We need a six-axis painting robot arm, on its own stand, for suppliers who spray plastic trim and small housings. They buy through booth builders, who compare three offers line by line, so price and a clean safety file both count. Plan on 400 a year. The arm without its control cabinet may cost us €18,000 to make. We're a machining and assembly shop. Our everyday mill has 640 mm of travel, and there is no money for dedicated metal dies.

It has to carry 7 kg, with the centre of the load up to 100 mm ahead of the tool face and 50 mm off its axis. It must get its wrist 1.3 m out from its turning centre, swing through at least 300° and manage 3.5 m/s at that reach between parts. Strokes should repeat within ±0.2 mm. After a month's shutdown with the power off it must still know where it is.

The booth air can be explosive (zone 1), and everything gets paint mist and solvent wipes. The cabinet stands outside, up to 10 m of cable away, on three-phase 200 V, and the supply gives us 1.75 kVA. Plant air is there at 3.5 bar or more. Booths already have four M16 floor studs on a 330 mm square. Customers' tools have a 14 mm pilot and M6 screws on a 32 mm circle. Keep the whole thing with its stand under 400 kg, so that the booth builders' lifting gear can handle it.

**Design reasoning**

**What the brief asks of the joints**

1. **Reach.** The wrist gets 1,450 mm, not 1,300, so that at working reach the elbow is still bent and can steer in and out. The turret carries the shoulder 165 mm forward. The lower arm is 615 mm and the forearm 670 mm from elbow to wrist centre (658 along, 128 up). A shoulder on the turning axis would put those 165 mm into the links, and add 7 × 9.81 × 0.165 = 11 N m at the shoulder from the payload alone.

2. **Load cases.** I estimate 50 kg for the lower arm with its contents, 18 kg for the forearm and 4 kg for the wrist. These are to be weighed. With everything stretched level, the shoulder holds 9.81 × (50 × 0.3 + 18 × 0.8 + 4 × 1.28 + 7 × 1.45), about 440 N m.

| Axis | Needs | Drive gives |
|---|---|---|
| 1 turret | 57 kg m² (estimate) to 180°/s in 0.3 s: 600 N m | 615 N m peak |
| 2 shoulder | 440 N m held | 4.77 × 125 × 0.8 ≈ 475 N m |
| 3 elbow | about 120 N m held | 1.91 × 126 × 0.8 ≈ 190 N m |
| 4 roll | 68.7 N × 0.227 m = 15.6 N m | 22 N m |
| 5 bend | 68.7 N × 0.173 m = 11.9 N m | 22 N m |
| 6 flange | 68.7 N × 0.05 m = 3.4 N m | 11 N m |

The wrist figures are for the payload; the wrist's own weight comes on top. The reducers are rated at 490, 495 and 245 N m for the main axes, and at 34, 34 and 11 N m mean in the wrist. Starts and stops can take the main reducers past these ratings, to 615, 1,230 and 575 N m; their makers have to confirm that they bear this.

**Keeping sparks and solvent apart**

3. **One pressurised housing.** Flameproof motors would need six certified enclosures, and the brakes and plugs would still need their own. Instead the castings form one chamber. Metering nozzles share 52 L/min between the shoulder dome, elbow dome and forearm. Half of the forearm's air goes through a lance to the far end of the beam. The drives start only after five minutes above 45 L/min, which is at least 225 L. A pressure switch and a flow switch, both intrinsically safe, guard the air. Until the purge is through, and whenever it fails, the cabinet keeps the drives, the brakes and the encoders' 5 V off. It cuts the drives' control power as well, which would otherwise keep the encoders' data wires live. Inside, only the battery stays on. An ordinary lithium pack could ignite the booth air then, so this is a certified intrinsically safe one of 2 Ah. Gaskets and rotary seals are fluoroelastomer, which bears hydrocarbon solvents but swells in ketones and esters.

**Where the weight sits**

4. **Wrist motors behind the elbow.** Moving three 0.8 kg motors from the elbow out to the wrist would add 2.4 × 9.81 × 0.67 = 16 N m at the shoulder, nearly half of the 35 N m that it has to spare. They sit in the forearm's rear box and drive three long shafts. The 50:1 strain wave reducers are out in the joints, so shafts and gears carry little torque and their play is divided by 50.

5. **Offset wrist, hoses outside.** A hollow wrist would hide the hoses, but needs large special gears around its bore. The cost aim rules that out. This wrist uses two 80 mm reducer units, a 65 mm one and stock mitre gears. The price is hoses that collect paint and need wiping.

6. **Materials.** The base is cast iron; turret and lower arm are ductile iron for stiffness. Forearm, wrist bodies and domed covers are A356 aluminium. An iron forearm casting with the same walls would weigh 2.6 times as much, and the shoulder has no room for it.

**Getting wires through turning joints**

7. **Turret.** A motor on the axis would block the wires. It stands 70 mm to the side and drives a 26:86 spur pair into a hollow 32.54:1 reducer, with a cable tube of 40 mm bore through the middle.

8. **Shoulder and elbow.** One reducer with its own main bearings carries each joint from one side; the other side is a wire duct. A second bearing round the wires would be large, and would have to line up exactly with the reducer's own. The lower arm's middle plane lies only 26 mm from the shoulder reducer's output face, so the sideways moment is small. Harnesses are tied on both sides of each main axis.

**Stopping a runaway**

9. **Turret stop.** A fixed pin and dog would lose the energy in no distance. Here the dog meets a pin in a slide between two polyurethane buffers, at 171.5° either way. Each buffer takes an estimated 283 J in 28 mm, with a 20 kN peak.

10. **Arm stops.** Polyurethane pads end axes 2 and 3. A full shoulder overrun is about 193 J in 5°: 2,200 N m on average, about 4,400 N m at the peak. That moment alone puts 4.4 × 10⁶ / 378,000 = 12 MPa into the pedestal's 200 × 8 mm square column, whose steel yields at 235. But at the rear pad's lever of 76 mm it means 58 kN on the turret's seat and the shoulder reducer's main bearing. Both are still to be calculated; if they fall short, the pads must sit farther from the axis. The folding elbow has the least room. A runaway at 180°/s brings 38 J. An end at 87° would leave one degree before the collar meets the arm's hub, and an 8 mm pad takes only 17 J in that. So the elbow folds to 84°, where four degrees are left, and its pad is 12 mm thick. The pad at the raised end is as thick and takes 35 J in 4.6 mm; this one has 1.8 times the area, and needs about 4.6 × √(38 / 35 / 1.8) = 3.6 mm, or 2.1° at its 99 mm lever. This guards the arm only while the wrist is rolled clear of it. As drawn, the bend cover meets the lower arm at about 79.5°, before the pad is reached. The controller has to keep the two apart, and a runaway elbow can still strike there. This stays open: the pad has to end the fold before any wrist position can strike, and that angle must be found.

**Making 400 a year**

- Large housings and domed covers: sand castings, milled at their joints. This needs patterns, not dies, and the shapes have draft and screw bosses.
- The lower arm is 791 mm long, past the mill's 640 mm, so it goes on the gantry. Both joints are machined in one clamping from each side.
- Rectangular covers and pedestal plates: laser-cut. The pedestal's foot threads are made after welding.
- Spur gears: hobbed, case-hardened 16MnCr5. Shafts and stop pin: turned.
- Buffers and pads: cut from polyurethane stock; no mould.
- Bought: servo motors with brakes and absolute encoders, reducers, mitre gears, bearings, seals, couplings, valves and gun.

**Cables and hoses**

- Power and signal cables enter the base from below through separate gland plates, and plug in behind a rear window. The encoders' 5 V cores are AWG20 in the cabinet cable: 0.15 A over 20 m of copper loses about 0.1 V.
- Paint and air hoses arch round the turret and rise through a guide that lets them slide to the valves on the forearm.

**Assembly and service**

1. Weld, drill and paint the pedestal; set it on the floor studs.
2. Fit buffers, slide and pin in the base, then lower in the turret with reducer 1 and its motor.
3. Add the shoulder drive, lower arm, elbow drive and forearm.
4. Build and shim the wrist on the bench as far as the bend joint, screw it to the beam, then add the bend body and tool flange. The wrist motors go in from behind, and can come out that way.
5. Lay the harnesses, fit the ducts, close the covers.
6. Lift the robot by two eyebolts on upright slings, bolt it down, plug in and close the rear window. Fit the valves, gun and hoses last.

**Check against the brief**

- Reach 1.3 m: met, 1.45 m.
- Swing 300°: met, 340°.
- Speed 3.5 m/s: met, 1.3 m × 3.14 rad/s = 4.1 m/s. The flange motor is the tightest: with all wrist axes at full speed it turns at 5,880 of its 6,000 rpm.
- Payload 7 kg: to be tested. The elbow's and wrist's torques suffice by calculation. The turret's and shoulder's aren't shown: their margins are only about 3% and 8% on estimated masses, without the motors' heat in closed housings. If weighing uses them up, the lower arm must get lighter. The reducers' bearings still have to be checked for the tipping moments.
- Repeatability ±0.2 mm: to be tested. One wrist spur mesh adds about 0.45 minutes of arc at the joint. The turret's adds 0.24, or 0.09 mm at 1.3 m; the main reducers' play comes on top and is still to be included.
- Position after a month off: met; 2 Ah / (6 × 20 µA) is nearly two years.
- Zone 1 and a clean safety file: not met yet. The battery keeps the encoders' backup circuits live when the purge is off, and these have still to be assessed with it: how much energy they store, and how well they are kept apart from the other circuits in their plugs. The rest is to be tested and certified, including how well the purge sweeps every corner.
- Paint mist and solvent wipes: to be tested on painted and sealed joints. Wiping with acetone or acetates would need other seals; we have to ask the buyers.
- 200 V: met. 1.75 kVA: to be tested on a painting cycle; the motors' ratings add up to 3.3 kW, so they can't all run at full power together. Starting the turret alone peaks at 600 × 3.14 = 1.9 kW, so the controller has to limit the power drawn.
- 10 m of cable: met; the encoder supply allows 15 m. At 10 m, cable and arm lose about 0.17 V, of the 0.25 V in the usual 5 V ± 5%.
- Plant air: met; the purge runs at 3 bar.
- Floor studs and tool face: met, M16 on 330 mm; 14 mm pilot and M6 on 32 mm.
- Under 400 kg: met, 338 kg declared with stand and paint equipment.
- No dies: met by the processes above. 400 a year: not shown until the machining hours are summed, above all the gantry's.
- €18,000: not costed; this needs quotes and our own hours before release. Sand castings, the offset wrist and stock drives serve it.

Trade-offs I accept: some short casting edges need deburring by hand. The wrist axes turn one another, and the controller has to correct for that. The elbow gives up at least 3° of folding for its stop.

The elbow's earlier stop and whatever the assessment of the backup circuits asks for aren't in the model below yet, and I won't release the robot for building without them.

design.py (build123d, millimetres) builds the pieces and their assembly, and ends with product, the parts list, where each made piece names the folder of its shop programs. Its other words: bodies: what moves as one, the first standing still; joins: how the copies of a body hold; joints: a tree, each at 0 in the pose drawn; couples: gears, screws, belts and cables; order: each copy with the way it comes from, and how far; show: about six seconds of the product at work; stands: false if it is held, hung or bolted down; mounted: what a wall, door or bench holds; yearly: how many are made in a year; spec: the ratings, loads, sizes and flows of such a product; drives: what moves each axis; tools: tool points with their payload; harnesses: wires and cables with their ends, holds and runs, cut to length; tolerances: datums, sizes and fits that matter, by piece. Part 1 of 4:

FILE: design.py
"""Six-axis painting robot with a pressurised housing, on its pedestal.

Each link has a frame of its own: x forward, y to the robot's left, z up when the lower arm stands
upright and the forearm is level. Castings are drawn in their link's frame, covers on their joint
face, and round pieces along z.
"""

import math
from collections import namedtuple
from functools import cache

from build123d import *


def face(way, x=0, y=0, z=0):
    """A frame at x, y, z whose own z points that way; on upright faces its y points up."""
    across, out = {"+Z": ((1, 0, 0), (0, 0, 1)), "-Z": ((1, 0, 0), (0, 0, -1)),
                   "+Y": ((-1, 0, 0), (0, 1, 0)), "-Y": ((1, 0, 0), (0, -1, 0)),
                   "+X": ((0, 1, 0), (1, 0, 0)), "-X": ((0, -1, 0), (-1, 0, 0))}[way]
    return Plane((x, y, z), across, out).location


def up(z):
    return Pos(0, 0, z)


def polar(r, angle):
    return r * math.cos(math.radians(angle)), r * math.sin(math.radians(angle))


def ring(d, count, first=0):
    return [polar(d / 2, first + 360 * k / count) for k in range(count)]


def grid(xs, ys):
    return [(x, y) for x in xs for y in ys]


def oblong(x0, x1, y0, y1, r=0):
    return [(x0, y0, r), (x1, y0, r), (x1, y1, r), (x0, y1, r)]


def square(side, r=0):
    return oblong(-side / 2, side / 2, -side / 2, side / 2, r)


def mirrored(half):
    """A whole outline from its right half, which is listed from the bottom up."""
    return half + [(-p[0], *p[1:]) for p in reversed(half) if p[0]]


# An outline is a list of corners (x, y, radius), counter-clockwise.
# A screwed joint: its frame lies on the tapped face, and the heads bear "grip" above it.
Bolts = namedtuple("Bolts", "at points size length grip")
# A round piece: from "start", steps (diameter, z at which it ends) outside and inside.
Round = namedtuple("Round", "start outside inside", defaults=[()])
Gear = namedtuple("Gear", "module teeth start end")
Motor = namedtuple("Motor", "frame length pilot circle screw flange shaft shaft_length key")
Key = namedtuple("Key", "width length depth")
# A mitre gear: its cones meet at the origin, and its hub lies toward -z.
Mitre = namedtuple("Mitre", "module teeth width bore hub back shoulder front")
# A grease port: its frame lies on the outside.
Port = namedtuple("Port", "at depth")
# A buffer pad: it stands on its seat, and the heads of its screws lie deeper than it is ever squeezed.
Buffer = namedtuple("Buffer", "plan thick bolts")

# ---- Fits and standard sizes
PRESS, BEARING_FIT, SLIP, LEAD_IN = 0.02, 0.008, 0.04, 0.5
# Dowels are pressed into one piece and slide into the other; the holes of a pair lie within this zone of their places.
DOWEL_PLAY, DOWEL_POSITION = 0.03, 0.03
EDGE_BREAK, CAST_BREAK = 0.3, 1  # on the cut and the cast edges that a hand meets
SPOT_FACE, SPOT_DEPTH = {4: 8, 5: 10}, 2  # under the screw heads of the cast covers
GASKET, SQUEEZED = 1, 0.8
BACKLASH = 0.06
PITCH = {3: 0.5, 4: 0.7, 5: 0.8, 6: 1, 8: 1.25, 10: 1.5, 12: 1.75}
CLEARANCE = {3: 3.4, 4: 4.5, 5: 5.5, 6: 6.6, 8: 9, 12: 14}
HEAD = {3: 5.5, 4: 7, 5: 8.5, 6: 10, 8: 13, 12: 18}
COUNTERBORE = {3: 6, 4: 7.5, 5: 10, 6: 11, 8: 14}
COUNTERSINK = {3: 6.8, 4: 9}
HEX_KEY = {3: 2.5, 4: 3, 5: 4, 6: 5, 8: 6, 12: 10}
HUB_KEY, SMALL_KEY = Key(3, 10, 1.8), Key(2, 6, 1.2)  # DIN 6885

# ---- Axes
PEDESTAL_HEIGHT = 485
SHOULDER_X, SHOULDER_Z = 165, 345
ARM_LENGTH = 615
WRIST_X, WRIST_Z = 658, 128
WRIST_OFFSET, FLANGE_X = 105, 66
POSE = {"S": -3, "L": -34, "U": 58.5, "R": 15, "B": 15, "T": 0}
RANGE = {"S": (-170, 170), "L": (-65, 140), "U": (-100, 84), "R": (-200, 200), "B": (-150, 150), "T": (-400, 400)}

BASE = up(PEDESTAL_HEIGHT) * Rot(0, 0, 180)
TURRET = BASE * Rot(0, 0, POSE["S"])
ARM = TURRET * Pos(SHOULDER_X, 0, SHOULDER_Z) * Rot(0, POSE["L"], 0)
FORE = ARM * up(ARM_LENGTH) * Rot(0, POSE["U"], 0)
WRIST = FORE * Pos(WRIST_X, 0, WRIST_Z)
ROLL = WRIST * Rot(POSE["R"], 0, 0)
BEND = ROLL * up(-WRIST_OFFSET) * Rot(0, 0, POSE["B"])
TOOL = BEND * Rot(POSE["T"], 0, 0)

# ---- Motors, each with brake and encoder. The three main ones each close a reducer's grease room, and have an oil seal on the shaft
S_MOTOR = Motor(80, 129, 70, 90, 6, 8, 16, 35, 5)
L_MOTOR = Motor(120, 148, 110, 145, 8, 10, 19, 40, 6)
U_MOTOR = Motor(80, 118, 70, 90, 6, 8, 14, 30, 5)
WRIST_MOTOR = Motor(40, 124, 30, 46, 4, 5, 8, 25, 3)
SOCKET_X, SOCKET_LENGTH, ENCODER_LENGTH, INPUT_PINION = 7, 12, 32, 20

# ---- Lip seals and bearings: bore, outside, width
S_SEAL, TUBE_SEAL, L_SEAL, U_SEAL = (220, 250, 12), (45, 70, 10), (145, 165, 10), (115, 130, 8)
SLEEVE_WALL, SLEEVE_PRESS = 0.3, 0.08
PINION_SEAL, B698, B628, B6802 = (8, 16, 4), (8, 19, 6), (8, 24, 8), (15, 24, 5)
WAVE_SPRING, WAVE_STRIP, WAVE_ROOM = (15.5, 18.7), 0.2, 1  # bore and outside; its thickness; its fitted height

# ---- Pedestal
PEDESTAL_X = -26
TOP_PLATE, TOP_THICK = oblong(PEDESTAL_X - 210, PEDESTAL_X + 210, -210, 210, 3), 15
FLOOR_PLATE, FLOOR_THICK = square(400, 3), 20
ENTRY_NOTCHES = [oblong(-250, -138, y0, y1, 12) for y0, y1 in ((-108, -9), (9, 108))]  # the entry plates come out through these
COLUMN, COLUMN_WALL, COLUMN_CORNER = 200, 8, 12
COLUMN_LENGTH = PEDESTAL_HEIGHT - TOP_THICK - FLOOR_THICK
GUSSET_THICK = 12
UPPER_GUSSET = [(0, 0), (0, -180), (14, -180), (74, -10), (74, 0)]
LOWER_GUSSET = [(0, 0), (60, 0), (60, 38), (14, 252), (0, 252)]
ANCHORS, ANCHOR_D, ANCHOR_HOLE, VENT = grid((-165, 165), (-165, 165)), 16, 20, 30
ANCHOR_TOP, ANCHOR_WASHER = FLOOR_THICK + 26, (17, 30, 3)

# ---- Base
BASE_HEIGHT, BASE_RELIEF, FOOT_HEIGHT = 180, 14, 22
BASE_TOP, BASE_RIM_R = 176, 144
BASE_PLAN = [(-248, -154, 30), (160, -154, 90), (160, 154, 90), (-248, 154, 30)]
FEET = [oblong(x0, x1, y0, y1, 6) for x0, x1 in ((-228, -112), (52, 153)) for y0, y1 in ((-185, -112), (112, 185))]
BASE_WALL, BASE_FLOOR = 28, 28
S_SEAT = 92  # the carrier of reducer 1 stands here
WELL_FLOOR, WELL_D, DOG_TRACK, S_SEAT_D, S_PILOT, TUBE_SEAL_SEAT = 72, 236, 89, 188, TUBE_SEAL[1], 76
BOTTOM_WINDOW, BOTTOM_COVER = oblong(-115, 68, -80, 80, 20), oblong(-135, 90, -100, 100, 20)
ENTRY_X, ENTRY_Y, GLAND_HOLE, UNION_HOLE = -185, 58, (0, -16), (0, 20)
ENTRY_WINDOW, ENTRY_PLATE = oblong(-25, 25, -35, 35, 12), oblong(-43, 43, -46, 46, 12)
GLAND_THREAD, UNION_THREAD = (25, 1.5), (12, 1.5)
SUPPLY_D, SWITCH_HEIGHT = 20, 44
SIDE_WINDOW, SIDE_COVER = oblong(-33, 33, -46, 46, 8), oblong(-47, 47, -60, 60, 6)
REAR_WINDOW, REAR_BLANK, REAR_RECESS = oblong(-60, 60, -50, 50, 12), oblong(-75, 75, -65, 65, 10), oblong(-78, 78, -68, 68, 12)
PLATE, THIN_PLATE = 6, 4
UNDERSIDE = face("-Z", z=BASE_RELIEF)
ENTRIES = [UNDERSIDE * Pos(ENTRY_X, 0) * Rot(0, 0, a) * Pos(0, ENTRY_Y) for a in (180, 0)]  # power on the left, signals on the right
SIDE_FACE, REAR_FACE = face("+Y", -176, 155, 96), face("-X", -236, 0, 93)
REAR_MOUTH = REAR_FACE * up(10.4) * Rot(-1.15, 0, 0)  # on the drafted wall
FOOT_WASHER, EARTH_WASHER = (12.4, 24, 2), (5.3, 10, 0.6)  # their teeth bite through paint
FOOT_BOLTS = Bolts(Pos(), grid((-205, 135), (-170, 170)), 12, 40, FOOT_HEIGHT + FOOT_WASHER[2])
BOTTOM_BOLTS = Bolts(UNDERSIDE, grid((-120, -22, 75), (-88, 88)) + grid((-125, 80), (0,)), 5, 14, PLATE + SQUEEZED)
ENTRY_BOLTS = [Bolts(at, grid((-34, 34), (-36, 36)), 5, 14, PLATE + SQUEEZED) for at in ENTRIES]
SIDE_BOLTS = Bolts(SIDE_FACE, grid((-40, 40), (-53, 0, 53)), 4, 12, THIN_PLATE + SQUEEZED)
BLANK_BOLTS = Bolts(REAR_FACE, grid((-67, 0, 67), (-57, 57)) + grid((-67, 67), (0,)), 5, 12, THIN_PLATE + SQUEEZED)
S_CARRIER_BOLTS = Bolts(face("-Z", z=S_SEAT), ring(124, 12, 15), 8, 30, 17)

# ---- Equipment in the base
SHEET = 2
# The couplers stand on a shelf right behind the rear window: the cabinet's plugs go in from above, the robot's from below.
# Shelf, tie bracket and earth terminal are screwed to a pad on the well, and all come out through that window.
WELL_PAD_AT, WELL_PAD = face("-X", -146), oblong(-38, 38, WELL_FLOOR - 2, 140, 6)
SHELF_Z, SHELF_THICK = 88, 4
COUPLER_BRACKET = (112, 86, 34, SHELF_THICK)  # width, foot, leg, thickness
SHELF_AT = Pos(WELL_PAD_AT.position.X, 0, SHELF_Z) * Rot(0, 0, 180)
COUPLER_X, COUPLER_Y, COUPLER_HALF, COUPLER_TIER = -193, 28, 11, 14
COUPLER_WINDOW, COUPLER_EARS = oblong(-28, 28, -21, 21, 1), grid((-32.5, 32.5), (0,))
COUPLERS = [Pos(COUPLER_X, y, SHELF_Z + SHELF_THICK) for y in (COUPLER_Y, -COUPLER_Y)]
BRACKET_BOLTS = Bolts(WELL_PAD_AT, grid((-COUPLER_Y, COUPLER_Y), (112,)), 6, 14, SHELF_THICK)
COUPLER_BOLTS = [Bolts(at, COUPLER_EARS, 3, 8, 3) for at in COUPLERS]
# Earth terminals on bare pads of the casting: one behind the rear window, one on a foot.
EARTH_PAD, EARTH_BOLTS = 16, [Bolts(at, [(0, 0)], 5, 10, EARTH_WASHER[2] + 1) for at in (WELL_PAD_AT * Pos(0, 132), Pos(-150, -170, FOOT_HEIGHT + 2))]
TIE_BRACKET, TIE_POST, TIE_HOLE, LOW_BAR, HIGH_BAR, TOP_BAR = (14, 24, 33), (14, 24, 68), 16, 17, 29, 64
BOARD, BOARD_THICK, BOARD_Y, STANDOFF = oblong(-29, 29, -23, 23, 3), 1.6, 19, 8
BOARD_HOLES = grid((-24.5, 24.5), (-18.5, 18.5))
BATTERY_Y, BATTERY_HOLES = -25, [(-24, 14), (24, -14)]
STANDOFF_SEAT = 2.5
SIDE_INSIDE = SIDE_FACE * up(SQUEEZED + STANDOFF_SEAT) * Rot(0, 180, 0)
BOARD_BOLTS = Bolts(SIDE_INSIDE * up(STANDOFF), [(x, y + BOARD_Y) for x, y in BOARD_HOLES], 3, 8, BOARD_THICK)
BATTERY_BOLTS = Bolts(SIDE_INSIDE * up(STANDOFF), [(x, y + BATTERY_Y) for x, y in BATTERY_HOLES], 3, 8, 2)
STANDOFFS, STANDOFF_HOLE = [(-x, y) for x, y in BOARD_BOLTS.points + BATTERY_BOLTS.points], 4.2

# ---- Turret
DRUM_R, DRUM_BOTTOM, DECK, LEDGE_TOP = 137, 182, 295, 348
CHEEK_R, CHEEK_IN, CHEEK_OUT = 102, 54, 115
CHEEK_WEB = [(42, 186), (112, 186, 10), (190, 260), (150, 400), (108, 426), (42, 372)]
CHEEK_RIB = [(-8, 300), (60, 300), (60, 380), (43, 368), (42, 360), (6, 360), (-8, 346)]
SADDLE_R, NOTCH_X, NOTCH_Y, NOTCH_Z, FLAT_X = 103, 41, -66, 226, 16
# The eyebolts take upright slings from a spreader bar, and lift the robot without its pedestal.
EYEBOLTS, EYEBOLT_THREAD = [Pos(20, 100, 360), Pos(22, -92, 335)], (10, 17)
DRUM_MOUNTS = [Bolts(Rot(0, 0, a) * face("+X", r, 0, z), [(0, 0)], 6, 6, 0) for a in (155, 205) for r, z in ((DRUM_R, 192), (DRUM_R - 1.5, 267))]
SPIGOT_BOTTOM, S_CASE_D, GEAR_ROOM_TOP, TURRET_FLOOR = 150, 182, 186, 200
# The drum's core reaches on into the foot of the cheek, between two walls
CHEEK_POCKET, CHEEK_WALL = [(60, TURRET_FLOOR + 3), (106, TURRET_FLOOR + 3, 10), (141, 236, 6), (60, 262)], 18
CENTRE_TEETH, S_PINION_TEETH = Gear(1.25, 86, 164, 178), Gear(1.25, 26, 163, 179)
S_CENTRES = CENTRE_TEETH.module * (CENTRE_TEETH.teeth + S_PINION_TEETH.teeth) / 2
CENTRE_GEAR = Round(164, [(110, 178)], [(56, 178)])
S_PINION, S_PINION_SCREW = Round(163, [(35, 179), (28, 193)], [(S_MOTOR.shaft, 193)]), 186
TUBE_SEAT_D, TUBE_RECESS_D, TUBE_SHOULDER = 48, 53, 196
CABLE_TUBE = Round(TUBE_SEAL_SEAT, [(TUBE_SEAL[0], GEAR_ROOM_TOP), (TUBE_SEAT_D + 0.05, TUBE_SHOULDER), (TUBE_RECESS_D - 1, TURRET_FLOOR)],
                   [(40, TURRET_FLOOR)])
S_MOTOR_AT = Pos(-S_CENTRES, 0, TURRET_FLOOR) * Rot(0, 0, -90)
S_CASE_BOLTS = Bolts(face("-Z", z=SPIGOT_BOTTOM), ring(202, 12, 15), 8, 40, 24)
CENTRE_BOLTS = Bolts(up(CENTRE_TEETH.start), ring(68, 6), 5, 20, 14)
S_MOTOR_BOLTS = Bolts(S_MOTOR_AT, ring(S_MOTOR.circle, 4, 45), 6, 20, S_MOTOR.flange)
COVER_R, COVER_HIGH, COVER_LOW, COVER_WALL = 135, 62, 42, 6
COVER_BOSS, DOME_BOSS = 8, 10  # the flutes end this far above the gasket
COVER_PLAN, COVER_STEP = oblong(-160, 38, -70, 82, 12), oblong(-160, 3, -160, -40, 12)
COVER_TROUGH = [(6, 48, 55), (70, -121, 57)]  # height, rear edge, half width: the arm leans back into it
DECK_WINDOW = [(-140, -140), (-10, -140), (-10, -58, 8), (24, -58, 8), (24, -30, 8), (28, -20, 8), (28, 20, 8), (24, 30, 8), (24, 68, 8), (-140, 68)]
TOP_FLUTES = [(*polar(128, a), a) for a in (150, 175, 200, 220, 241, 262)] + [(31, -45, 0), (31, 55, 0), (-40, 75, 90)]
TOP_BOLTS = Bolts(up(DECK), [f[:2] for f in TOP_FLUTES], 5, 14, COVER_BOSS - SPOT_DEPTH + SQUEEZED)

# ---- Shoulder
L_LEFT, L_RIGHT = face("+Y", SHOULDER_X, 0, SHOULDER_Z), face("-Y", SHOULDER_X, 0, SHOULDER_Z)
L_OUTPUT, L_LEDGE, L_FLANGE, L_MOTOR_FACE = 26, 68, 18, 114  # along y
L_CASE, L_PILOT, L_HUB = [(L_SEAL[0] - SLIP, L_LEDGE - L_OUTPUT), (170, L_LEDGE - L_OUTPUT + L_FLANGE), (L_SEAL[0] - SLIP, 68)], 124, 30
CHEEK_BORE = [(L_SEAL[0], L_LEDGE), (174, CHEEK_OUT)]
L_PLATE = Round(L_LEDGE + L_FLANGE, [(CHEEK_BORE[1][0] - 3 * SLIP, L_MOTOR_FACE)], [(L_SEAL[0], 95), (L_MOTOR.pilot, L_MOTOR_FACE)])
DOME_HEIGHT, DOME_BARREL, DOME_SKIRT_HEIGHT = 160, 108, 80
DOME_SKIRT = [(0, -40, 20), (*polar(100, -84), 20), (*polar(149, -66), 20), (*polar(160, -39), 120), (*polar(149, -12), 20), (70, 8, 20)]
DOME_PORT, DOME_PORT_D = polar(122, -39), 28
DOME_FLUTES = [(*polar(94.5, a), a) for a in range(5, 276, 29)] + [(*polar(139, a), a) for a in (-21, -57)]
DOME_BOLTS = Bolts(L_LEFT * up(CHEEK_OUT), [f[:2] for f in DOME_FLUTES], 5, 20, DOME_BOSS - SPOT_DEPTH + SQUEEZED)
L_MOTOR_AT = L_LEFT * up(L_MOTOR_FACE) * Rot(0, 0, -135)
L_CASE_BOLTS = Bolts(L_LEFT * up(L_LEDGE), [polar(79, 90 * q + a) for q in range(4) for a in (22.5, 45, 67.5)], 6, 45, 35)
L_MOTOR_BOLTS = Bolts(L_MOTOR_AT, ring(L_MOTOR.circle, 4, 45), 8, 20, L_MOTOR.flange)
DUCT_R, DUCT_HEIGHT, DUCT_FLOOR = 100, 58, 45
DUCT_NECK = [(-122, -115, 14), (-56, -115, 14), (-10, -60, 14), (-40, -8, 14), (-122, -8, 14)]
DUCT_PAD = [(-122, -115, 14), (-58, -115, 8), (-58, -90, 4), (-92, -51, 4), (-122, -51, 4)]
DUCT_PORT, DUCT_PORT_D = (-96, -82), 34
# A liner with rounded mouths runs through the port of each duct; the motor plugs pass it
LINER_WALL, LINER_PLAY, LINER_ROUND, SHOULDER_LINER, ELBOW_LINER = 2, 0.1, 1.5, (-22, 12), (-25, 24.5)
# Each duct stands metal to metal on its foot, where two dowels centre its seal track on the axis
DUCT_FOOT, DUCT_DOWELS, FOOT_DOWEL, FOOT_DOWEL_DEPTH = 2, [(-99, -58), (-81, -107)], 6, 8
DUCT_AT = L_RIGHT * up(DUCT_FOOT - NOTCH_Y)
DUCT_BOLTS = Bolts(L_RIGHT * up(-NOTCH_Y), [(-112, -59), (-112, -105), (-68, -104)], 6, 30, 21)

# ---- Lower arm
HUB_R, HUB_RIGHT, ARM_HALF, ARM_WALL, ARM_CHAMFER = 98, -64, 52, 15, 14
ARM_ROWS = [(40, -79, 66), (ARM_LENGTH - 20, -62, 55)]  # height, back, front
LABEL_PANELS, LABEL_DEPTH, HUB_BLEND = [(253, 360), (441, 530)], 2, 9
HUB_WEB = 6  # right face of the web that reducer 2 is screwed to
BARREL_R, BARREL_LEFT, BARREL_RIGHT = 78, 17, -66
U_LEFT, U_RIGHT = face("+Y", z=ARM_LENGTH), face("-Y", z=ARM_LENGTH)
SWING_CUT = [(-100, -153), (0, -82), (40, -70), (100, -70), (100, 90), (-100, 90)]
U_OUTPUT, U_LEDGE, U_FLANGE, U_BACK, U_MOTOR_FACE = 40, -8, 18, -22, -34  # along y
U_REAR_PILOT, U_PILOT, U_HUB = 110, 94, 24
U_CASE = [(U_SEAL[0], U_OUTPUT - U_LEDGE - U_FLANGE), (133, U_OUTPUT - U_LEDGE), (U_REAR_PILOT - SLIP, 61)]
L_CARRIER_BOLTS = Bolts(face("-Y", y=L_OUTPUT), ring(104, 12, 15), 8, 25, 11)
U_CASE_BOLTS = Bolts(U_LEFT * up(U_LEDGE), ring(124, 12, 15), 5, 30, U_FLANGE)
U_MOTOR_AT = U_RIGHT * up(-U_MOTOR_FACE) * Rot(0, 0, 180)
U_MOTOR_BOLTS = Bolts(U_MOTOR_AT, ring(U_MOTOR.circle, 4, 45), 6, 18, U_MOTOR.flange)
ELBOW_DOME_HEIGHT, ELBOW_DOME_BARREL, ELBOW_SKIRT_HEIGHT = 97, 68, 46
ELBOW_SKIRT = mirrored([(0, -142, 110), (49, -126, 14), (49, -20, 14)])
ELBOW_PORT = oblong(-32, 32, -124, -92, 12)  # the wires are tied through it
ELBOW_FLUTES = [(*polar(70, a), a) for a in (0, 90, 180)] + [(-41, -82, 180), (41, -82, 0)]
ELBOW_BOLTS = Bolts(U_RIGHT * up(-BARREL_RIGHT), [f[:2] for f in ELBOW_FLUTES], 5, 20, DOME_BOSS - SPOT_DEPTH + SQUEEZED)
TAB_FACE, TAB_DEPTH, KEYHOLE_HEIGHT = 60, 37, 29
TAB, TAB_FOOT = mirrored([(38, -139, 12), (38, -72, 30), (55, -50), (38, -25)]), oblong(-38, 38, -139, -105, 12)
TAB_PORT = (0, -122)
TAB_OPENING, TAB_CHANNEL, TAB_DOWELS = oblong(-17, 17, -11, 11, 11), 38, grid((-24, 24), TAB_PORT[1:])
TAB_RECESS, TAB_RECESS_D, TAB_RECESS_DEPTH = face("+X", 38, -96, 10), 16, 4
KEYHOLE_AT = U_LEFT * up(TAB_FACE + TAB_DEPTH)
TAB_BOLTS = Bolts(U_LEFT * up(TAB_FACE), grid((-29, 29), (-130, -114)), 5, 30, 21)
CAP_AT, CAP_D, CAP_BORE = face("+Y", 0, TAB_FACE, 450), 48, 22
CAP = Round(0, [(CAP_D, 10)])
CAP_BOLTS = Bolts(CAP_AT, ring(35, 6), 5, 14, 5 + SQUEEZED)
ARM_MOUNTS = [Bolts(face(way, 0, y, 358), grid((-22, 22), (0,)), 6, 6, 0) for way, y in (("+Y", ARM_HALF), ("-Y", -ARM_HALF))]

# ---- Forearm; sections are seen from the front, about the roll axis
FORE_RIGHT, FORE_LEFT, BOX_RIGHT, FORE_WEB = 19, 95, -75, 51
FORE_AXIS = face("+X", z=WRIST_Z)
BOX_SECTION = [(BOX_RIGHT, -32, 8), (-61, -45, 8), (0, -46.5), (81, -45, 8), (FORE_LEFT, -32, 8),
               (FORE_LEFT, 50, 8), (84, 61, 8), (0, 62.5), (-64, 61, 8), (BOX_RIGHT, 50, 8)]
BOX_SIDE = [(-60, 0), (76, 0), (222, 154, 10), (160, 250), (-60, 250)]
BOX_TAPER = [(-FORE_LEFT - 1, 7), (6 - FORE_LEFT, 1.7), (0, 0), (48, 1.2), (1 - BOX_RIGHT, 26)]
WEB_SIDE = [(6, 0), (72, -4), (178, 108), (6, 108)]
JOINT_X, PLATE_THICK = -158, 12  # end of the beam, from the wrist centre
BEAM_END = WRIST_X + JOINT_X
BEAM_HALF = 45
BEAM_ROOT = mirrored([(0, -46.5), (31, -45.5, 6), (BEAM_HALF, -32, 6), (BEAM_HALF, 30, 8), (22, 49, 8), (0, 49.5)])
BEAM_TIP = mirrored([(0, -42), (33, -41, 6), (BEAM_HALF, -29, 6), (BEAM_HALF, 30, 8), (22, 49, 8), (0, 49.5)])
JOINT_SECTION = mirrored([(0, -40), (46, -39, 4), (55, -32, 4), (49, 40, 6), (20, 51, 8), (0, 51.5)])
BEAM_BORE = mirrored([(30, -32, 6), (39.5, -23, 6), (39.5, -4, 6), (32, 12, 6), (32, 29, 6), (14, 44, 6)])
RIB_OUT, RIGHT_RIB_END = 56, 404
REAR_AT, REAR_HEIGHT, REAR_WALL = face("-X", z=WRIST_Z), 100, 4.5
REAR_SECTION = [(-p[0], *p[1:]) for p in reversed(BOX_SECTION)]
REAR_BEVEL = [(-12, -60), (104, -60), (104, -28.7), (90, -40.3), (-12, -47.8)]  # height, underside: what is missing of the cover's lower edge
REAR_FLUTES = ([(x, y, a) for x, a in ((-88, 180), (68, 0)) for y in (-16, 37)]
               + [(x, -40, -90) for x in (-64, 0)] + [(x, 55, 90) for x in (-56, 38)])
REAR_BOLTS = Bolts(REAR_AT, [f[:2] for f in REAR_FLUTES], 4, 16, COVER_BOSS - SPOT_DEPTH + SQUEEZED)
BOX_MOUNTS = [Bolts(face("+Y", 89, FORE_LEFT, 132), grid((-30, 0, 30), (-30, 30)), 5, 6, 0),
              Bolts(face("-Y", 100, BOX_RIGHT, 140), grid((-40, 40), (-25, 25)), 5, 6, 0)]
MOUNT_BOSS = [(0, -15), (6, -15), (10, -11), (0, -11)]  # inside the box, behind each of these open holes: it keeps the purge air in
CLAMP_RING = (56, 88, 4)  # spreads the carrier screws' pull over the aluminium web
U_CARRIER_BOLTS = Bolts(face("+Y", y=U_OUTPUT), ring(72, 12, 15), 8, 30, FORE_WEB - U_OUTPUT + CLAMP_RING[2])
BULKHEAD, LEDGE_THICK, MOTOR_PLATE_THICK = 40, 16, 8
MOTOR_PLATE = [(-50, -37, 3), (-9.5, -37, 3), (-4.5, -31, 3), (4.5, -31, 3), (9.5, -37, 3), (50, -37, 3), (66, -20, 3), (66, -8, 3),
               (45, 40, 3), (19, 54, 3), (-19, 54, 3), (-50, 34, 3)]
MOTOR_PLATE_BOLTS = Bolts(face("-X", BULKHEAD, 0, WRIST_Z), [(-59, -14), (-36, 30), (36, 30), (43, 18)], 5, 16, MOTOR_PLATE_THICK)

# ---- Wrist reducers, one in each joint: z = 0 is the output face, and the input lies toward +z
UNIT_D, UNIT_FLANGE, UNIT_PILOT, UNIT_SPIGOT, INPUT_D = 80, 18, 60, 8, 25
UNIT_CASE = Round(1, [(UNIT_D, UNIT_FLANGE), (UNIT_PILOT - SLIP, 38)], [(50.1, 5), (56.1, 13), (46.1, 33.1), (28.1, 38)])
UNIT_CARRIER = Round(-UNIT_SPIGOT, [(B6802[1] - SLIP, 0), (50, 5.1), (56, 12.9), (46, 33)], [(B698[1], 6.9), (25.1, 14), (42.1, 33)])
UNIT_INPUT = Round(7, [(25, 24), (42, 32), (28, 39), (INPUT_D - PRESS, 51)], [(B698[1], 51)])
CASE_CIRCLE, CARRIER_HOLES = 70, ring(42, 8, 22.5)
T_PILOT, FLANGE_PILOT = 52, 14
T_CASE = Round(1, [(46 - SLIP, 6), (65, 12), (T_PILOT - SLIP, 25)], [(32.1, 4), (38.1, 10), (34.1, 21.1), (11.1, 25)])
T_CARRIER = Round(-3, [(FLANGE_PILOT - SLIP, 0), (32, 4.1), (38, 9.9), (34, 21)])
T_INPUT = Round(12.1, [(30, 20), (11, 26), (B698[0] - BEARING_FIT, 36)])
WAVE_RATIO = 50

# ---- Wrist drive, along the roll axis from the wrist centre. It runs ahead of the reducers, and carries 1.3 N m at most
WRIST_TEETH = {"R": Gear(1, 37, -122, -116), "B": Gear(1, 37, -129.5, -123.5), "T": Gear(1, 37, -141.5, -135.5)}
PINION_TEETH = {axis: Gear(g.module, 27, g.start - 0.5, g.end + 0.5) for axis, g in WRIST_TEETH.items()}
WRIST_RATIO = WRIST_TEETH["R"].teeth / PINION_TEETH["R"].teeth
WRIST_CENTRES = WRIST_TEETH["R"].module * (WRIST_TEETH["R"].teeth + PINION_TEETH["R"].teeth) / 2
GEAR_D, PINION_D = (g["R"].module * (g["R"].teeth + 2) for g in (WRIST_TEETH, PINION_TEETH))
SHAFT_ANGLE = {"R": 90, "B": 210, "T": 330}
SHAFTS = {axis: polar(WRIST_CENTRES, a) for axis, a in SHAFT_ANGLE.items()}
MOTOR_FACE, MOTOR_TURN = BULKHEAD - MOTOR_PLATE_THICK, {"R": 90, "B": 0, "T": 0}
WRIST_MOTORS = {axis: face("-X", MOTOR_FACE, y, WRIST_Z + z) * Rot(0, 0, MOTOR_TURN[axis]) for axis, (y, z) in SHAFTS.items()}
WRIST_MOTOR_BOLTS = [Bolts(at, ring(WRIST_MOTOR.circle, 2, 45), 4, 12, WRIST_MOTOR.flange) for at in WRIST_MOTORS.values()]
MOTOR_PLATE_AT = FORE_AXIS * up(MOTOR_FACE)
SHAFT_D, SHAFT_SHOULDER, PIN_D, PIN_LENGTH, HUB_SCREW = B698[0], 11, 3, 14, (3, 4)
COUPLING_X, COUPLING_D, COUPLING_HUB, COUPLING_GAP, COUPLING_BORE = 62, 20, 10, 10, 10
HUB_MIDDLE = (COUPLING_GAP + COUPLING_HUB) / 2
DRIVE_START, DRIVE_D, PINION_TAIL, TAIL_PIN = COUPLING_X + COUPLING_GAP / 2 - WRIST_X, 12, -180, -170
DRIVE_SHAFT = Round(DRIVE_START, [(COUPLING_BORE - PRESS, DRIVE_START + COUPLING_HUB), (DRIVE_D, JOINT_X - 2)],
                    [(7, PINION_TAIL - 2), (SHAFT_D, JOINT_X - 2)])
DRIVE_PINS = (DRIVE_START + COUPLING_HUB / 2, TAIL_PIN)
COLLAR_BACK, GEAR_ROOM_END, COLLAR_FRONT, COLLAR_R = JOINT_X + PLATE_THICK, -114, -68, 48
COLLAR_RIM, GEAR_ROOM_D, PINION_ROOM_D = 58, GEAR_D + 2, PINION_D + 2
R_OUTPUT, ROLL_FACE = COLLAR_FRONT + UNIT_CASE.start, -50
R_UNIT, R_LEDGE, TUBE_BEARING = face("-Z", z=R_OUTPUT), R_OUTPUT - UNIT_FLANGE, R_OUTPUT + UNIT_SPIGOT
COLLAR_BORE = Round(-105.5, [(UNIT_PILOT, R_LEDGE), (UNIT_D + 0.5, COLLAR_FRONT)])
# Each pinion's bearings are a close fit on its journals (k5) and slide in their seats (G6); a wave spring behind the front one holds both against its shoulders.
JOURNAL_D, SLIDING_SEAT, SPRING_FLOOR = SHAFT_D + BEARING_FIT / 2, B698[1] + 0.01, GEAR_ROOM_END + B698[2] + WAVE_ROOM
PINION_SHAFTS = {axis: Round(PINION_TAIL, [(SHAFT_D - PRESS, JOINT_X - 1), (JOURNAL_D, COLLAR_BACK), (SHAFT_SHOULDER, g.start), (PINION_D, g.end),
                                          (SHAFT_SHOULDER, GEAR_ROOM_END), (JOURNAL_D, GEAR_ROOM_END + 5.5)]) for axis, g in PINION_TEETH.items()}
ROLL_GEAR = Round(-122, [(GEAR_D, -116), (33, -106)], [(INPUT_D, -106)])
BEND_GEAR = Round(-135.5, [(17.5, -134.5), (24, -129.5), (GEAR_D, -123.5)], [(B6802[0], -123.5)])
TWIST_GEAR = Round(-149, [(PIN_LENGTH, -143.5), (30, -141.5), (GEAR_D, -135.5)], [(SHAFT_D, -141), (21, -140.5), (B6802[1], -135.5)])
ROLL_SCREW, BEND_SCREW, BEND_KEY_AT, TWIST_PIN = -111, -132, -129, -146.2
# A shim of 0.1 to 1 behind each mitre gear is picked to set its mesh. The gears slide on keys; a small one stands
# proud of its shaft's end, where a screw and washer clamp it against shim and shoulder.
LARGE_MITRE, SMALL_MITRE = Mitre(1, 44, 7, INPUT_D, 35, -30.5, -24, -19.5), Mitre(1, 20, 4.3, SHAFT_D, 14, -18.5, -11.8, -8.3)
SHIM, MITRE_KEY_AT, MITRE_SCREW, SMALL_KEY_AT, SHAFT_END = 0.5, -25, -27.5, -14, -9
END_WASHER = (CLEARANCE[3], 10.5, 1.5)
END_BOLT = Bolts(up(SHAFT_END), [(0, 0)], 3, 8, SMALL_MITRE.front - SHAFT_END + END_WASHER[2])
LARGE_SEAT, SMALL_SEAT = LARGE_MITRE.back - SHIM, SMALL_MITRE.back - SHIM
HEAD_BEARING, TAIL_BEARING = SMALL_SEAT - B698[2], -155.5
END_PLAY = 0.1  # of the bearing that a wrist reducer's spigot keeps in its seat, so that the reducer's face seats first
ROLL_HUB = Round(R_OUTPUT, [(2 * COLLAR_R, ROLL_FACE), (UNIT_PILOT - SLIP, -41)], [(B6802[1], TUBE_BEARING + B6802[2] + END_PLAY), (22, -41)])
BEND_TUBE = Round(BEND_GEAR.start - B6802[2], [(B6802[0] - PRESS, TUBE_BEARING), (B6802[0] + BEARING_FIT, TUBE_BEARING + B6802[2]), (17.5, -35),
                                               (28, LARGE_SEAT), (INPUT_D - PRESS, SMALL_SEAT)], [(9, HEAD_BEARING - 3), (16, HEAD_BEARING), (B698[1], SMALL_SEAT)])
TUBE_SPACER = Round(WRIST_TEETH["B"].end, [(18, TUBE_BEARING)], [(B6802[0] + 0.1, TUBE_BEARING)])
TWIST_SHAFT = Round(TAIL_BEARING, [(SHAFT_D - BEARING_FIT, HEAD_BEARING - 2), (SHAFT_SHOULDER, HEAD_BEARING), (SHAFT_D - BEARING_FIT, SHAFT_END)])
COLLAR_PORTS = [Port(face("-Y", 0, -40, -138), 22), Port(face("-X", -53, -12, -120), 14)]  # grease in and out
COLLAR_BOLTS = Bolts(up(JOINT_X), grid((-47, 47), (-29,)) + grid((-41, 41), (35,)), 5, 40, 30)
BEARING_PLATE_BOLTS = Bolts(face("-Z", z=COLLAR_BACK), grid((-26, 26), (-22,)), 4, 20, PLATE_THICK)
DOWELS, DOWEL_D, DOWEL_LENGTH = grid((-45, 45), (6,)), 5, 28
R_CASE_BOLTS = Bolts(face("-Z", z=R_LEDGE), ring(CASE_CIRCLE, 6), 4, 35, 25)
R_CARRIER_BOLTS = Bolts(up(R_OUTPUT), CARRIER_HOLES, 4, 25, 18)
ROLL_BOLTS = Bolts(face("-X", ROLL_FACE), ring(87, 8, 22.5), 3, 20, 13)

# ---- Wrist bodies
ROLL_BALL, ROLL_NECK, NECK_FACE, ROLL_PAD = 50, UNIT_D / 2, -52, 48
BEND_BALL, BEND_TOP, BEND_FRONT, BEND_PAD = 38, 35, 33, -34
B_OUTPUT, T_OUTPUT, BEND_ROOM = BEND_TOP - WRIST_OFFSET, 45, 17.5
B_UNIT, T_UNIT, IDLER_BEARING = up(B_OUTPUT), face("-Z", z=T_OUTPUT), B_OUTPUT - UNIT_SPIGOT - B628[2]
ROLL_COVER, ROLL_COVER_THICK, BEND_COVER_THICK, WRIST_WINDOW = square(58, 6), 5, 3, 50
WRIST_PLUG = Bolts(up(ROLL_COVER_THICK), [(0, 10)], 5, 5, 0)
ROLL_COVER_BOLTS = Bolts(face("+Y", -14, ROLL_PAD), grid((-23.5, 23.5), (-23.5, 23.5)), 3, 12, ROLL_COVER_THICK + SQUEEZED)
BEND_COVER = oblong(-29, 31, -28, 28, 7)
BEND_COVER_BOLTS = Bolts(face("-Z", z=BEND_PAD), grid((-23, 25), (-22, 22)), 3, 10, BEND_COVER_THICK + SQUEEZED)
IDLER = Round(-SHAFT_END - WRIST_OFFSET, [(SHAFT_D - BEARING_FIT, B_OUTPUT - UNIT_SPIGOT), (SHAFT_SHOULDER, HEAD_BEARING), (SHAFT_D - BEARING_FIT, SHAFT_END)])
IDLER_ENDS = [Pos(), face("-Z", z=-WRIST_OFFSET)]
B_CASE_BOLTS = Bolts(face("-Z", z=NECK_FACE), ring(CASE_CIRCLE, 6, 30), 4, 20, 12)
BEND_BOLTS = Bolts(face("-Z", z=BEND_TOP), CARRIER_HOLES, 4, 12, 5)
NOSE = Round(39, [(65, 49)], [(46, 44.5), (36, 49)])
NOSE_CONE = [(32, NOSE.start), (32.5, NOSE.start + LEAD_IN), (32.5, 41), (26, 49)]
NOSE_BOLTS = Bolts(face("+X", BEND_FRONT), ring(58.5, 6), 3, 16, 8)
TOOL_FLANGE = Round(T_OUTPUT, [(35, 50), (45, FLANGE_X)], [(FLANGE_PILOT, FLANGE_X)])
FLANGE_BOLTS = Bolts(up(T_OUTPUT), ring(22, 8, 22.5), 3, 16, 10)
FLANGE_HOLES = Bolts(up(FLANGE_X), ring(32, 8), 6, 12, 4)
HOLDER_BOLTS = FLANGE_HOLES._replace(points=ring(32, 4, 45))
TOOL_DOWEL, TOOL_DOWELS, TOOL_DOWEL_DEPTH = (4, 8), [polar(18, 22.5)], 6  # it clocks the tool

# ---- Paint equipment
GUN_HOLDER = Round(62, [(14 - SLIP, FLANGE_X), (44, 70), (18, 78), (8 - SLIP, 126)])
GUN_AT = up(118)
# The gun sits on the end of the rod, and two set screws bear on the rod's flat
GUN_SEAT, GUN_FLAT, GUN_SCREWS, GUN_SCREW = 8, 3, (-4, 4), (4, 6)
VALVE_X, VALVE_SHELF, VALVE_BRACKET, VALVE_HEIGHT, FITTING_LENGTH = 432, 188, (126, 70, 43), 40, 22
VALVE_BOLTS = Bolts(face("+Y", VALVE_X, RIB_OUT, 153), grid((-54, 54), (0,)), 4, 8, SHEET)
VALVE_BLOCK, VALVES, VALVE_SIDE, MANIFOLD_HEIGHT = Pos(420, 32, VALVE_SHELF), (-26, 26), 34, 26
MANIFOLD_END, VALVE_HEADS = VALVES[1] + VALVE_SIDE / 2, grid((-10, 10), (-7, 7))
STRAP_Z, STRAP_EYE, STRAP_EYE_D = -88, COLLAR_RIM + 5, 8.2
VALVE_FOOT_BOLTS = Bolts(face("-Z"), grid((-36, 36), (-10, 10)), 4, 8, SHEET)
VALVE_PORTS = Bolts(up(VALVE_HEIGHT), [(x + side, 6) for x in VALVES for side in (-8, 8)], 5, 4, 0)
VALVE_OUTLETS = Bolts(face("+X", MANIFOLD_END, 0, MANIFOLD_HEIGHT / 2), grid((-7, 7), (0,)), 5, 4, 0)
# The inlets for paint (G 1/4) and air (G 1/8): thread, pitch, the fitting's size and its bore
INLETS, INLET_REACH = {"paint": (13.157, 1.337, 19, 8), "air": (9.728, 0.907, 14, 6)}, 7
INLETS_AT = {line: face("-Y", x, -VALVE_SIDE / 2, MANIFOLD_HEIGHT / 2) for line, x in zip(INLETS, VALVES)}
GUN_PORTS = Bolts(face("-Z", 0, 20, -8), grid((-6, 6), (0,)), 5, 4, 0)
# Hose clamps, DIN 3015-1 group 3: the hoses run along each frame's y
HOSE_CLAMP, HOSE_CLAMP_HEIGHT, HOSE_BUNDLE = oblong(-25, 25, -15, 15, 6), 36, 20
CLAMP_BOLTS = Bolts(Pos(), grid((-16.5, 16.5), (0,)), 6, 30, 23)
# A clamp of group 5 lets them slide, and keeps them beside the arm
HOSE_GUIDE, HOSE_GUIDE_HEIGHT, GUIDE_BORE = oblong(-35.5, 35.5, -15, 15, 6), 58, 42
GUIDE_BOLTS, ARM_GUIDE = Bolts(Pos(), grid((-26, 26), (0,)), 6, 50, 43), face("-Y", 14, -ARM_HALF, 260)
DUCT_CLAMP, BEAM_CLAMP = Pos(-33, -24, DUCT_HEIGHT) * Rot(0, 0, 30), face("-Y", 305, -RIB_OUT, WRIST_Z - 12) * Rot(0, 0, -5)

# ---- Grease ports of the main reducers, Rc 1/8: each has its inlet on one side of it and its outlet on the other
PORT_THREAD, PORT_DRILL, PORT_TAPPED, GREASE_WAY = (9.728, 0.907), 8.8, 12, 6
BASE_PORT, DRUM_PORT = Port(face("-Y", 0, -153, 101), 40), Port(face("-Y", 0, -DRUM_R, 194), 60)
DRUM_RISER = face("-Z", 0, -80, GEAR_ROOM_TOP)  # from the top of the gear room to the drum's port
HUB_PORT, CHEEK_PORT = Port(face("-Z", 0, 35, -HUB_R), 26), Port(L_LEFT * Rot(0, 0, 192) * face("+X", CHEEK_R, 0, 103), 18)
BARREL_PORT = Port(face("+Z", 0, U_BACK - 2, ARM_LENGTH + BARREL_R), 45)
FORE_PORT = Port(face("+Y") * Rot(0, 0, 225) * face("+X", BARREL_R, 0, 33.5), 19)

# ---- Stops. All buffers are polyurethane of 95 Shore A; the energies are those of an overrun at full speed and reach, with 7 kg.
# Axis 1: at 171.5 degrees to either side a dog under two case screws meets a pin, which stands in a slide in a cross bore
# below the well. The slide squeezes one of two buffers, which takes 283 J in 28 mm, with 20 kN
DOG_AT, DOG_RADII = Rot(0, 0, 180), (92, 109)
DOG_TOP, DOG_STEPS = SPIGOT_BOTTOM - S_CASE_BOLTS.grip, [(37, 118), (18, 110), (7, 94)]  # half width and underside of ears, body and finger
DOG_BOLTS = S_CASE_BOLTS._replace(points=S_CASE_BOLTS.points[5:7], length=45, grip=SPIGOT_BOTTOM - DOG_STEPS[0][1])
SLIDE_X, SLIDE_Z, SLIDE_BORE, SLIDE_HALF, SLIDE_FLAT = 101, 59, 46, 35, 19  # the flat lets the grease by
S_STOP, STOP_BEAM = face("-Y", SLIDE_X, 0, SLIDE_Z) * Rot(0, 0, 90), [(45, -140), (150, -140), (150, 140), (45, 140), (69, 100, 20), (69, -100, 20)]
STOP_SLIDE, BUFFER_END = Round(-SLIDE_HALF, [(SLIDE_BORE - 0.3, SLIDE_HALF)]), 120
S_BUFFER = Round(0, [(36, 40), (SLIDE_BORE - 0.6, 45), (36, 85.4)])  # its collar guides it in the bore
STOP_PIN, STOP_SLOT = Round(-14, [(20 + 2 * PRESS, 31), (16, 48)]), oblong(SLIDE_X - 10.5, SLIDE_X + 10.5, -43, 43, 10.5)
BUFFER_LAND = 140
BUFFER_CAP = Round(BUFFER_END - BUFFER_LAND, [(SLIDE_BORE - 0.1, 0), (72, 11)])
BUFFER_BOLTS, BUFFER_BOSS_D = Bolts(S_STOP * up(BUFFER_LAND), ring(58, 4, 45), 6, 16, 5), 73


def arm_flank(k, z):
    """A frame on the arm's back (1) or front (2) at that height; its z points into the arm."""
    low, high = ARM_ROWS
    taper = math.degrees(math.atan2(high[k] - low[k], high[0] - low[0]))
    return Pos(low[k], 0, low[0]) * Rot(0, taper, 0) * face(("+X", "-X")[k - 1], z=z - low[0])


# Axis 2: 0.7 degrees past either end the arm meets a pad on the turret, which takes 193 J in 5 degrees
STOP_PAD, STOP_PAD_Y = Buffer(oblong(-33, 33, -15, 15, 3), 20, Bolts(Pos(), grid((-20, 20), (0,)), 5, 12, 6)), 6
L_STOPS = [Pos(SHOULDER_X, STOP_PAD_Y, SHOULDER_Z) * Rot(0, end + past, 0) * arm_flank(k, z) * up(-STOP_PAD.thick)
           for k, end, past, z in zip((1, 2), RANGE["L"], (-0.7, 0.7), (78, 93))]
STOP_SEAT_HALF, STOP_SEAT_FLOOR = 36, 279
STOP_SILL, STOP_LUG = oblong(28, 130, -40, 56, 12), [(110, 184), (174, 194, 6), (174, 246), (110, 246)]
# Axis 3, raised: a horn on the forearm's hub meets a pad on the arm, which takes 35 J in 2.8 degrees.
# Folded: the collar is then four degrees from the arm's hub. The pad under the forearm's web takes 38 J in about 2.1 of them
ELBOW_PAD = Buffer(oblong(-10, 10, -15, 15, 2), 12, Bolts(Pos(), grid((0,), (-7, 7)), 3, 8, 2.5))
FOLD_PAD = Buffer(oblong(-20, 20, -13, 13, 2), 12, ELBOW_PAD.bolts._replace(points=grid((-10, 10), (0,))))
HORN, HORN_SIDES, HORN_ANGLE = [(0, 50), (50, 50), (72, 75), (70, 77.5), (0, 77.5)], (21, 51), 132
WEB_SLOPE = math.degrees(math.atan2(WEB_SIDE[2][1] - WEB_SIDE[1][1], WEB_SIDE[2][0] - WEB_SIDE[1][0]))
# The milled faces of the forearm that strike, each with its z into the metal; then the pads' seats on the arm.
STRIKERS = [Rot(0, -HORN_ANGLE, 0) * face("-Z", 94, 36), Pos(WEB_SIDE[1][0], 0, WEB_SIDE[1][1]) * Rot(0, -WEB_SLOPE, 0) * Pos(52, 33, 0.5)]
U_STOPS = [up(ARM_LENGTH) * Rot(0, end + past, 0) * at * up(-buffer.thick)
           for end, past, at, buffer in zip(RANGE["U"], (-0.2, 0.1), STRIKERS, (ELBOW_PAD, FOLD_PAD))]
# Each of these four faces is the side of a notch: its frame, from where to where it is flat, its depth, and its ends across the robot.
Notch, NOTCH_R = namedtuple("Notch", "at flat depth across"), 6
STRIKER_NOTCHES = [Notch(STRIKERS[0] * Rot(180, 0, 0), (-10, 12), 12, (-17, 16)), Notch(STRIKERS[1] * Rot(180, 0, 0), (-22, 22), 12, (-15, 15))]
SEAT_NOTCHES = [Notch(U_STOPS[0], (-20, 10), 22, (-17, 17.5)), Notch(U_STOPS[1], (-40, 36), 12, (-14.5, 28))]

# ---- Homing marks, which line up when an axis stands at zero
# On the main axes a 5 mm pin lies in two slots, or in the turret's slot and the base's hole; each frame lies at a seam, x outward.
HOME_PIN, HOME_LENGTH, HOME_SUNK = 5, 12, 1.5
BARREL_SLOT, FORE_SLOT = U_LEFT * Pos(BARREL_R, 0, BARREL_LEFT), face("-Y", -BARREL_R, FORE_RIGHT) * Rot(0, 0, 180)
HUB_SLOT, DUCT_SLOT = face("-Y", HUB_R - 1, HUB_RIGHT), face("-Z", HUB_R - 1)

DRUM_SLOT, HOME_HOLE = face("-Z", -DRUM_R, 0, DRUM_BOTTOM) * Rot(0, 0, 180), (HOME_SUNK - DRUM_R, 0)
# On the wrist, where one motor turn is 5 degrees, two drilled dots stand side by side
DOT_D, DOT_DEPTH = 2, 1.5
DOTS = {"Collar": face("+Y", 0, COLLAR_RIM - 0.8, -77), "Roll hub": face("+Y", 0, COLLAR_R, -63), "Roll body": face("+Y", 0, ROLL_NECK + 0.6, -48),
        "Bend body": face("+Y", 0, 32, 31), "Nose": Pos(0, 24.3, 49), "Tool flange": face("+Y", 0, 22.5, 53)}

# ---- Tie brackets and posts, each behind an opening: its frame lies on the tapped hole, and the leg stands toward -x
BASE_TIE = WELL_PAD_AT * Pos(0, 78) * Rot(0, 0, 90)  # this bracket reaches forward under the well
TURRET_TIE = Pos(0, 32, TURRET_FLOOR) * Rot(0, 0, 90)
PORT_TIE = U_RIGHT * Pos(0, -84, -BARREL_RIGHT) * Rot(0, 0, 90)  # this post reaches in through the port
BOX_TIE = face("-X", MOTOR_FACE, 57, WRIST_Z)
HUB_TIE = face("-Y", 8, HUB_WEB, 66)
DUCT_TIE, DUCT_TIE_PAD = Rot(0, 0, 25) * face("-Z", 15, -18, 17), oblong(-14, 10, -9, 9, 5)  # in the elbow duct; tied before that goes on

# ---- Purge nozzles, one in each chamber that has a single opening
SHOULDER_NOZZLE, ELBOW_NOZZLE, BOX_NOZZLE = (Bolts(at, [(0, 0)], 5, 5, 0) for at in (
    L_LEFT * Pos(*polar(108, -60), CHEEK_OUT), U_RIGHT * Pos(-20, -74, -BARREL_RIGHT), face("-X", BULKHEAD, 61, WRIST_Z + 34)))
NOZZLE_LENGTH = 15
# The forearm's nozzle also feeds a lance, which blows at the far end of the beam: that air sweeps the beam on its way back.
LANCE_D, LANCE_WALL, LANCE_SEAT, LANCE_VENT, LANCE_TIP = 4, 0.5, (4.2, 6), (2, 14), (24, 8)  # seat: size, depth; vent: size, from the tip
LANCE_LEAD, LANCE_ANGLE, LANCE_BEND = 40, 30, 20
LANCE_START, LANCE_HOLE = BOX_NOZZLE.at.position + (BOX_NOZZLE.length, 0, 0), face("-Z", *LANCE_TIP, JOINT_X)
LANCE_CRANK = Vector(0, LANCE_TIP[0] - LANCE_START.Y, WRIST_Z + LANCE_TIP[1] - LANCE_START.Z)
LANCE_AT, LANCE_REACH = Plane(LANCE_START, LANCE_CRANK, (1, 0, 0)).location, BEAM_END + LANCE_SEAT[1] - 1 - LANCE_START.X
EXHAUST_THREAD, FLOW_SWITCH_HEIGHT, SWITCH_D, SWITCH_LEAD = INLETS["paint"][:2], 50, 26, 34  # G 1/4

# ---- Machined seats in the castings
FLOOR_SEAT = oblong(-113, 12, -43, 43, 12)
BARREL_BORE = [(U_MOTOR.pilot, U_BACK), (U_REAR_PILOT, U_LEDGE), (136, BARREL_LEFT)]
WEB_SEAT_D, U_MOTOR_SEAT_D, FORE_SEAT_D = 151, 110, 118
PILOT_DEPTH, L_RELIEF_D, U_RELIEF_D = 3, 150, 119  # the faces that run 1 mm from the reducers' cases
PLATE_SEAT = [(-53, -34, 9), (69, -34, 9), (69, 42, 9), (42, 55, 9), (-28, 55, 9), (-53, 40, 9)]
BEAM_BOLTS = COLLAR_BOLTS._replace(at=FORE_AXIS * up(BEAM_END))
DOWEL_DEPTH, RELIEF_D, SEAT_DEPTH, HUB_SEAT_DEPTH = 10, 15, 24, 18
PLATE_BEARING, PLATE_FLOOR = COLLAR_BACK - B698[2], JOINT_X + 1.5
PINION_SEAT = [(10, PLATE_FLOOR), (PINION_SEAL[1], PLATE_BEARING), (SLIDING_SEAT, COLLAR_BACK)]
TAIL_SEAT = [(RELIEF_D, TAIL_BEARING), (B698[1] - BEARING_FIT, COLLAR_BACK)]
BEND_BORE = [(22, IDLER_BEARING + WRIST_OFFSET - END_PLAY), (B628[1], BEND_TOP)]
T_SEAT_FLOOR = 19.5

# ---- Tooling holes, by which three castings are screwed to their fixtures
TURRET_TOOLING = Bolts(up(SPIGOT_BOTTOM), [polar(101, a) for a in (148, 212, 240)], 6, 70, TURRET_FLOOR + 3 - SPIGOT_BOTTOM)
ARM_TOOLING = Bolts(face("+Y", y=HUB_WEB + 5), ring(28, 3), 6, 90, 10)  # in the thin middle of the hub's web
FORE_TOOLING = Bolts(face("+Y", y=U_OUTPUT - PILOT_DEPTH), [polar(52.5, a) for a in (0, 180, 270)], 6, 40, FORE_WEB - U_OUTPUT + PILOT_DEPTH)
# The reducers close the turret's and the arm's; the forearm's are plugged, to keep the elbow's grease from the wires.
WEB_PLUGS = Bolts(face("+Y", y=FORE_WEB), FORE_TOOLING.points, 8, 10, 0)

# ---- Where the sub-assemblies stand
FLIP = Rot(180, 0, 0)
PEDESTAL = BASE * Pos(PEDESTAL_X, 0, 0)
COLLAR, SPINDLE = WRIST * face("+X"), ROLL * face("+X")
SWIVEL, NOSE_AT, FLANGE = ROLL * Rot(0, 0, POSE["B"]), BEND * face("+X"), TOOL * face("+X")
B_SHAFT, IDLER_AT = (ROLL * Rot(0, 0, 180 / gear.teeth) for gear in (LARGE_MITRE, SMALL_MITRE))
T_SHAFT = NOSE_AT * Rot(0, 0, POSE["B"])
LARGE_MITRES, SMALL_MITRES = [SPINDLE, B_SHAFT], [SPINDLE, IDLER_AT, IDLER_AT * up(-WRIST_OFFSET) * FLIP, T_SHAFT * FLIP]
L_REDUCER, U_REDUCER = L_LEFT * up(L_OUTPUT), U_RIGHT * up(-U_OUTPUT)
L_CARRIER, U_CARRIER = face("+Y", y=L_OUTPUT), face("-Y", y=U_OUTPUT)
MOTORS = {"S": TURRET * S_MOTOR_AT, "L": TURRET * L_MOTOR_AT, "U": ARM * U_MOTOR_AT, **{axis: FORE * at for axis, at in WRIST_MOTORS.items()}}
S_ROTOR = MOTORS["S"] * Rot(0, 0, 90 + 180 / S_PINION_TEETH.teeth)
LINES = {axis: COLLAR * Pos(*SHAFTS[axis]) * Rot(0, 0, a + 180 + 180 / PINION_TEETH[axis].teeth + (a - POSE["R"]) * WRIST_RATIO) for axis, a in SHAFT_ANGLE.items()}
COUPLINGS = [line * up(COUPLING_X - WRIST_X) for line in LINES.values()]
# Each cross pin's middle, and the tip of each hub's set screw.
PINS = [at * face("+X", z=z) for at, z in [(SPINDLE, TWIST_PIN), *((line, z) for z in DRIVE_PINS for line in LINES.values())]]
HUB_SCREWS = [at * face("-X", (PRESS - d) / 2, 0, z) for at, d, z in [*((at, WRIST_MOTOR.shaft, -HUB_MIDDLE) for at in COUPLINGS), (SPINDLE, INPUT_D, ROLL_SCREW),
                                                                     (SPINDLE, B6802[0], BEND_SCREW), *((at, INPUT_D, MITRE_SCREW) for at in LARGE_MITRES)]]
VALVE_BRACKET_AT = Plane((VALVE_X, RIB_OUT + SHEET, VALVE_SHELF), (0, -1, 0), (0, 0, -1)).location
PILOT_FITTINGS, OUTLET_FITTINGS, GUN_FITTINGS = ([at * ports.at * Pos(x, y) for x, y in ports.points] for at, ports in (
    (FORE * VALVE_BLOCK, VALVE_PORTS), (FORE * VALVE_BLOCK, VALVE_OUTLETS), (FLANGE * GUN_AT, GUN_PORTS)))
NOZZLES = [TURRET * SHOULDER_NOZZLE.at, ARM * ELBOW_NOZZLE.at, FORE * BOX_NOZZLE.at]
HOSE_CLAMPS = [TURRET * DUCT_AT * DUCT_CLAMP, FORE * BEAM_CLAMP]
TIES = [BASE * BASE_TIE, TURRET * TURRET_TIE, ARM * PORT_TIE, FORE * BOX_TIE, ARM * HUB_TIE, ARM * KEYHOLE_AT * DUCT_TIE]
TIE_LEGS = {name: at * turn * Pos(-TIE_HOLE, 0) for at, (name, turn) in zip(TIES, (
    ("Tie bracket-1", up(SHEET) * FLIP), ("Tie post-1", Pos()), ("Tie post-2", up(SHEET) * FLIP), *((f"Tie bracket-{k}", Pos()) for k in (2, 3, 4))))}
GREASE_PLUGS = [link * port.at for link, port in ((BASE, BASE_PORT), (TURRET, DRUM_PORT), (TURRET, CHEEK_PORT), (ARM, HUB_PORT), (ARM, BARREL_PORT), (FORE, FORE_PORT))]
GLANDS, (UNION, SWITCH) = ([BASE * at * Pos(*hole, SQUEEZED + PLATE) for at in ENTRIES] for hole in (GLAND_HOLE, UNION_HOLE))
FLOW_SWITCH = SWITCH * up(SWITCH_HEIGHT)


# ======== Features: each works on the part that is being built

CUT, KEEP = Mode.SUBTRACT, Mode.INTERSECT


def corners(points):
    """Each corner of an outline with its radius and the directions in and out."""
    spots = [Vector(p[0], p[1]) for p in points]
    for k, p in enumerate(points):
        here = spots[k]
        yield here, (p[2] if len(p) > 2 else 0), (here - spots[k - 1]).normalized(), (spots[(k + 1) % len(spots)] - here).normalized()


def outline(points):
    """The sketch of an outline, with its corners rounded."""
    arcs = []
    for here, r, come, go in corners(points):
        half = math.acos(max(-1, min(1, come.dot(go)))) / 2
        middle = here + (go - come).normalized() * (r / math.cos(half) - r) if r else None
        arcs.append((here - come * r * math.tan(half), middle, here + go * r * math.tan(half)))
    edges = []
    for (start, middle, end), (following, _, _) in zip(arcs, arcs[1:] + arcs[:1]):
        if middle is not None:
            edges.append(Edge.make_three_point_arc(start, middle, end))
        if (following - end).length > 1e-6:
            edges.append(Edge.make_line(end, following))
    return Face(Wire(edges))
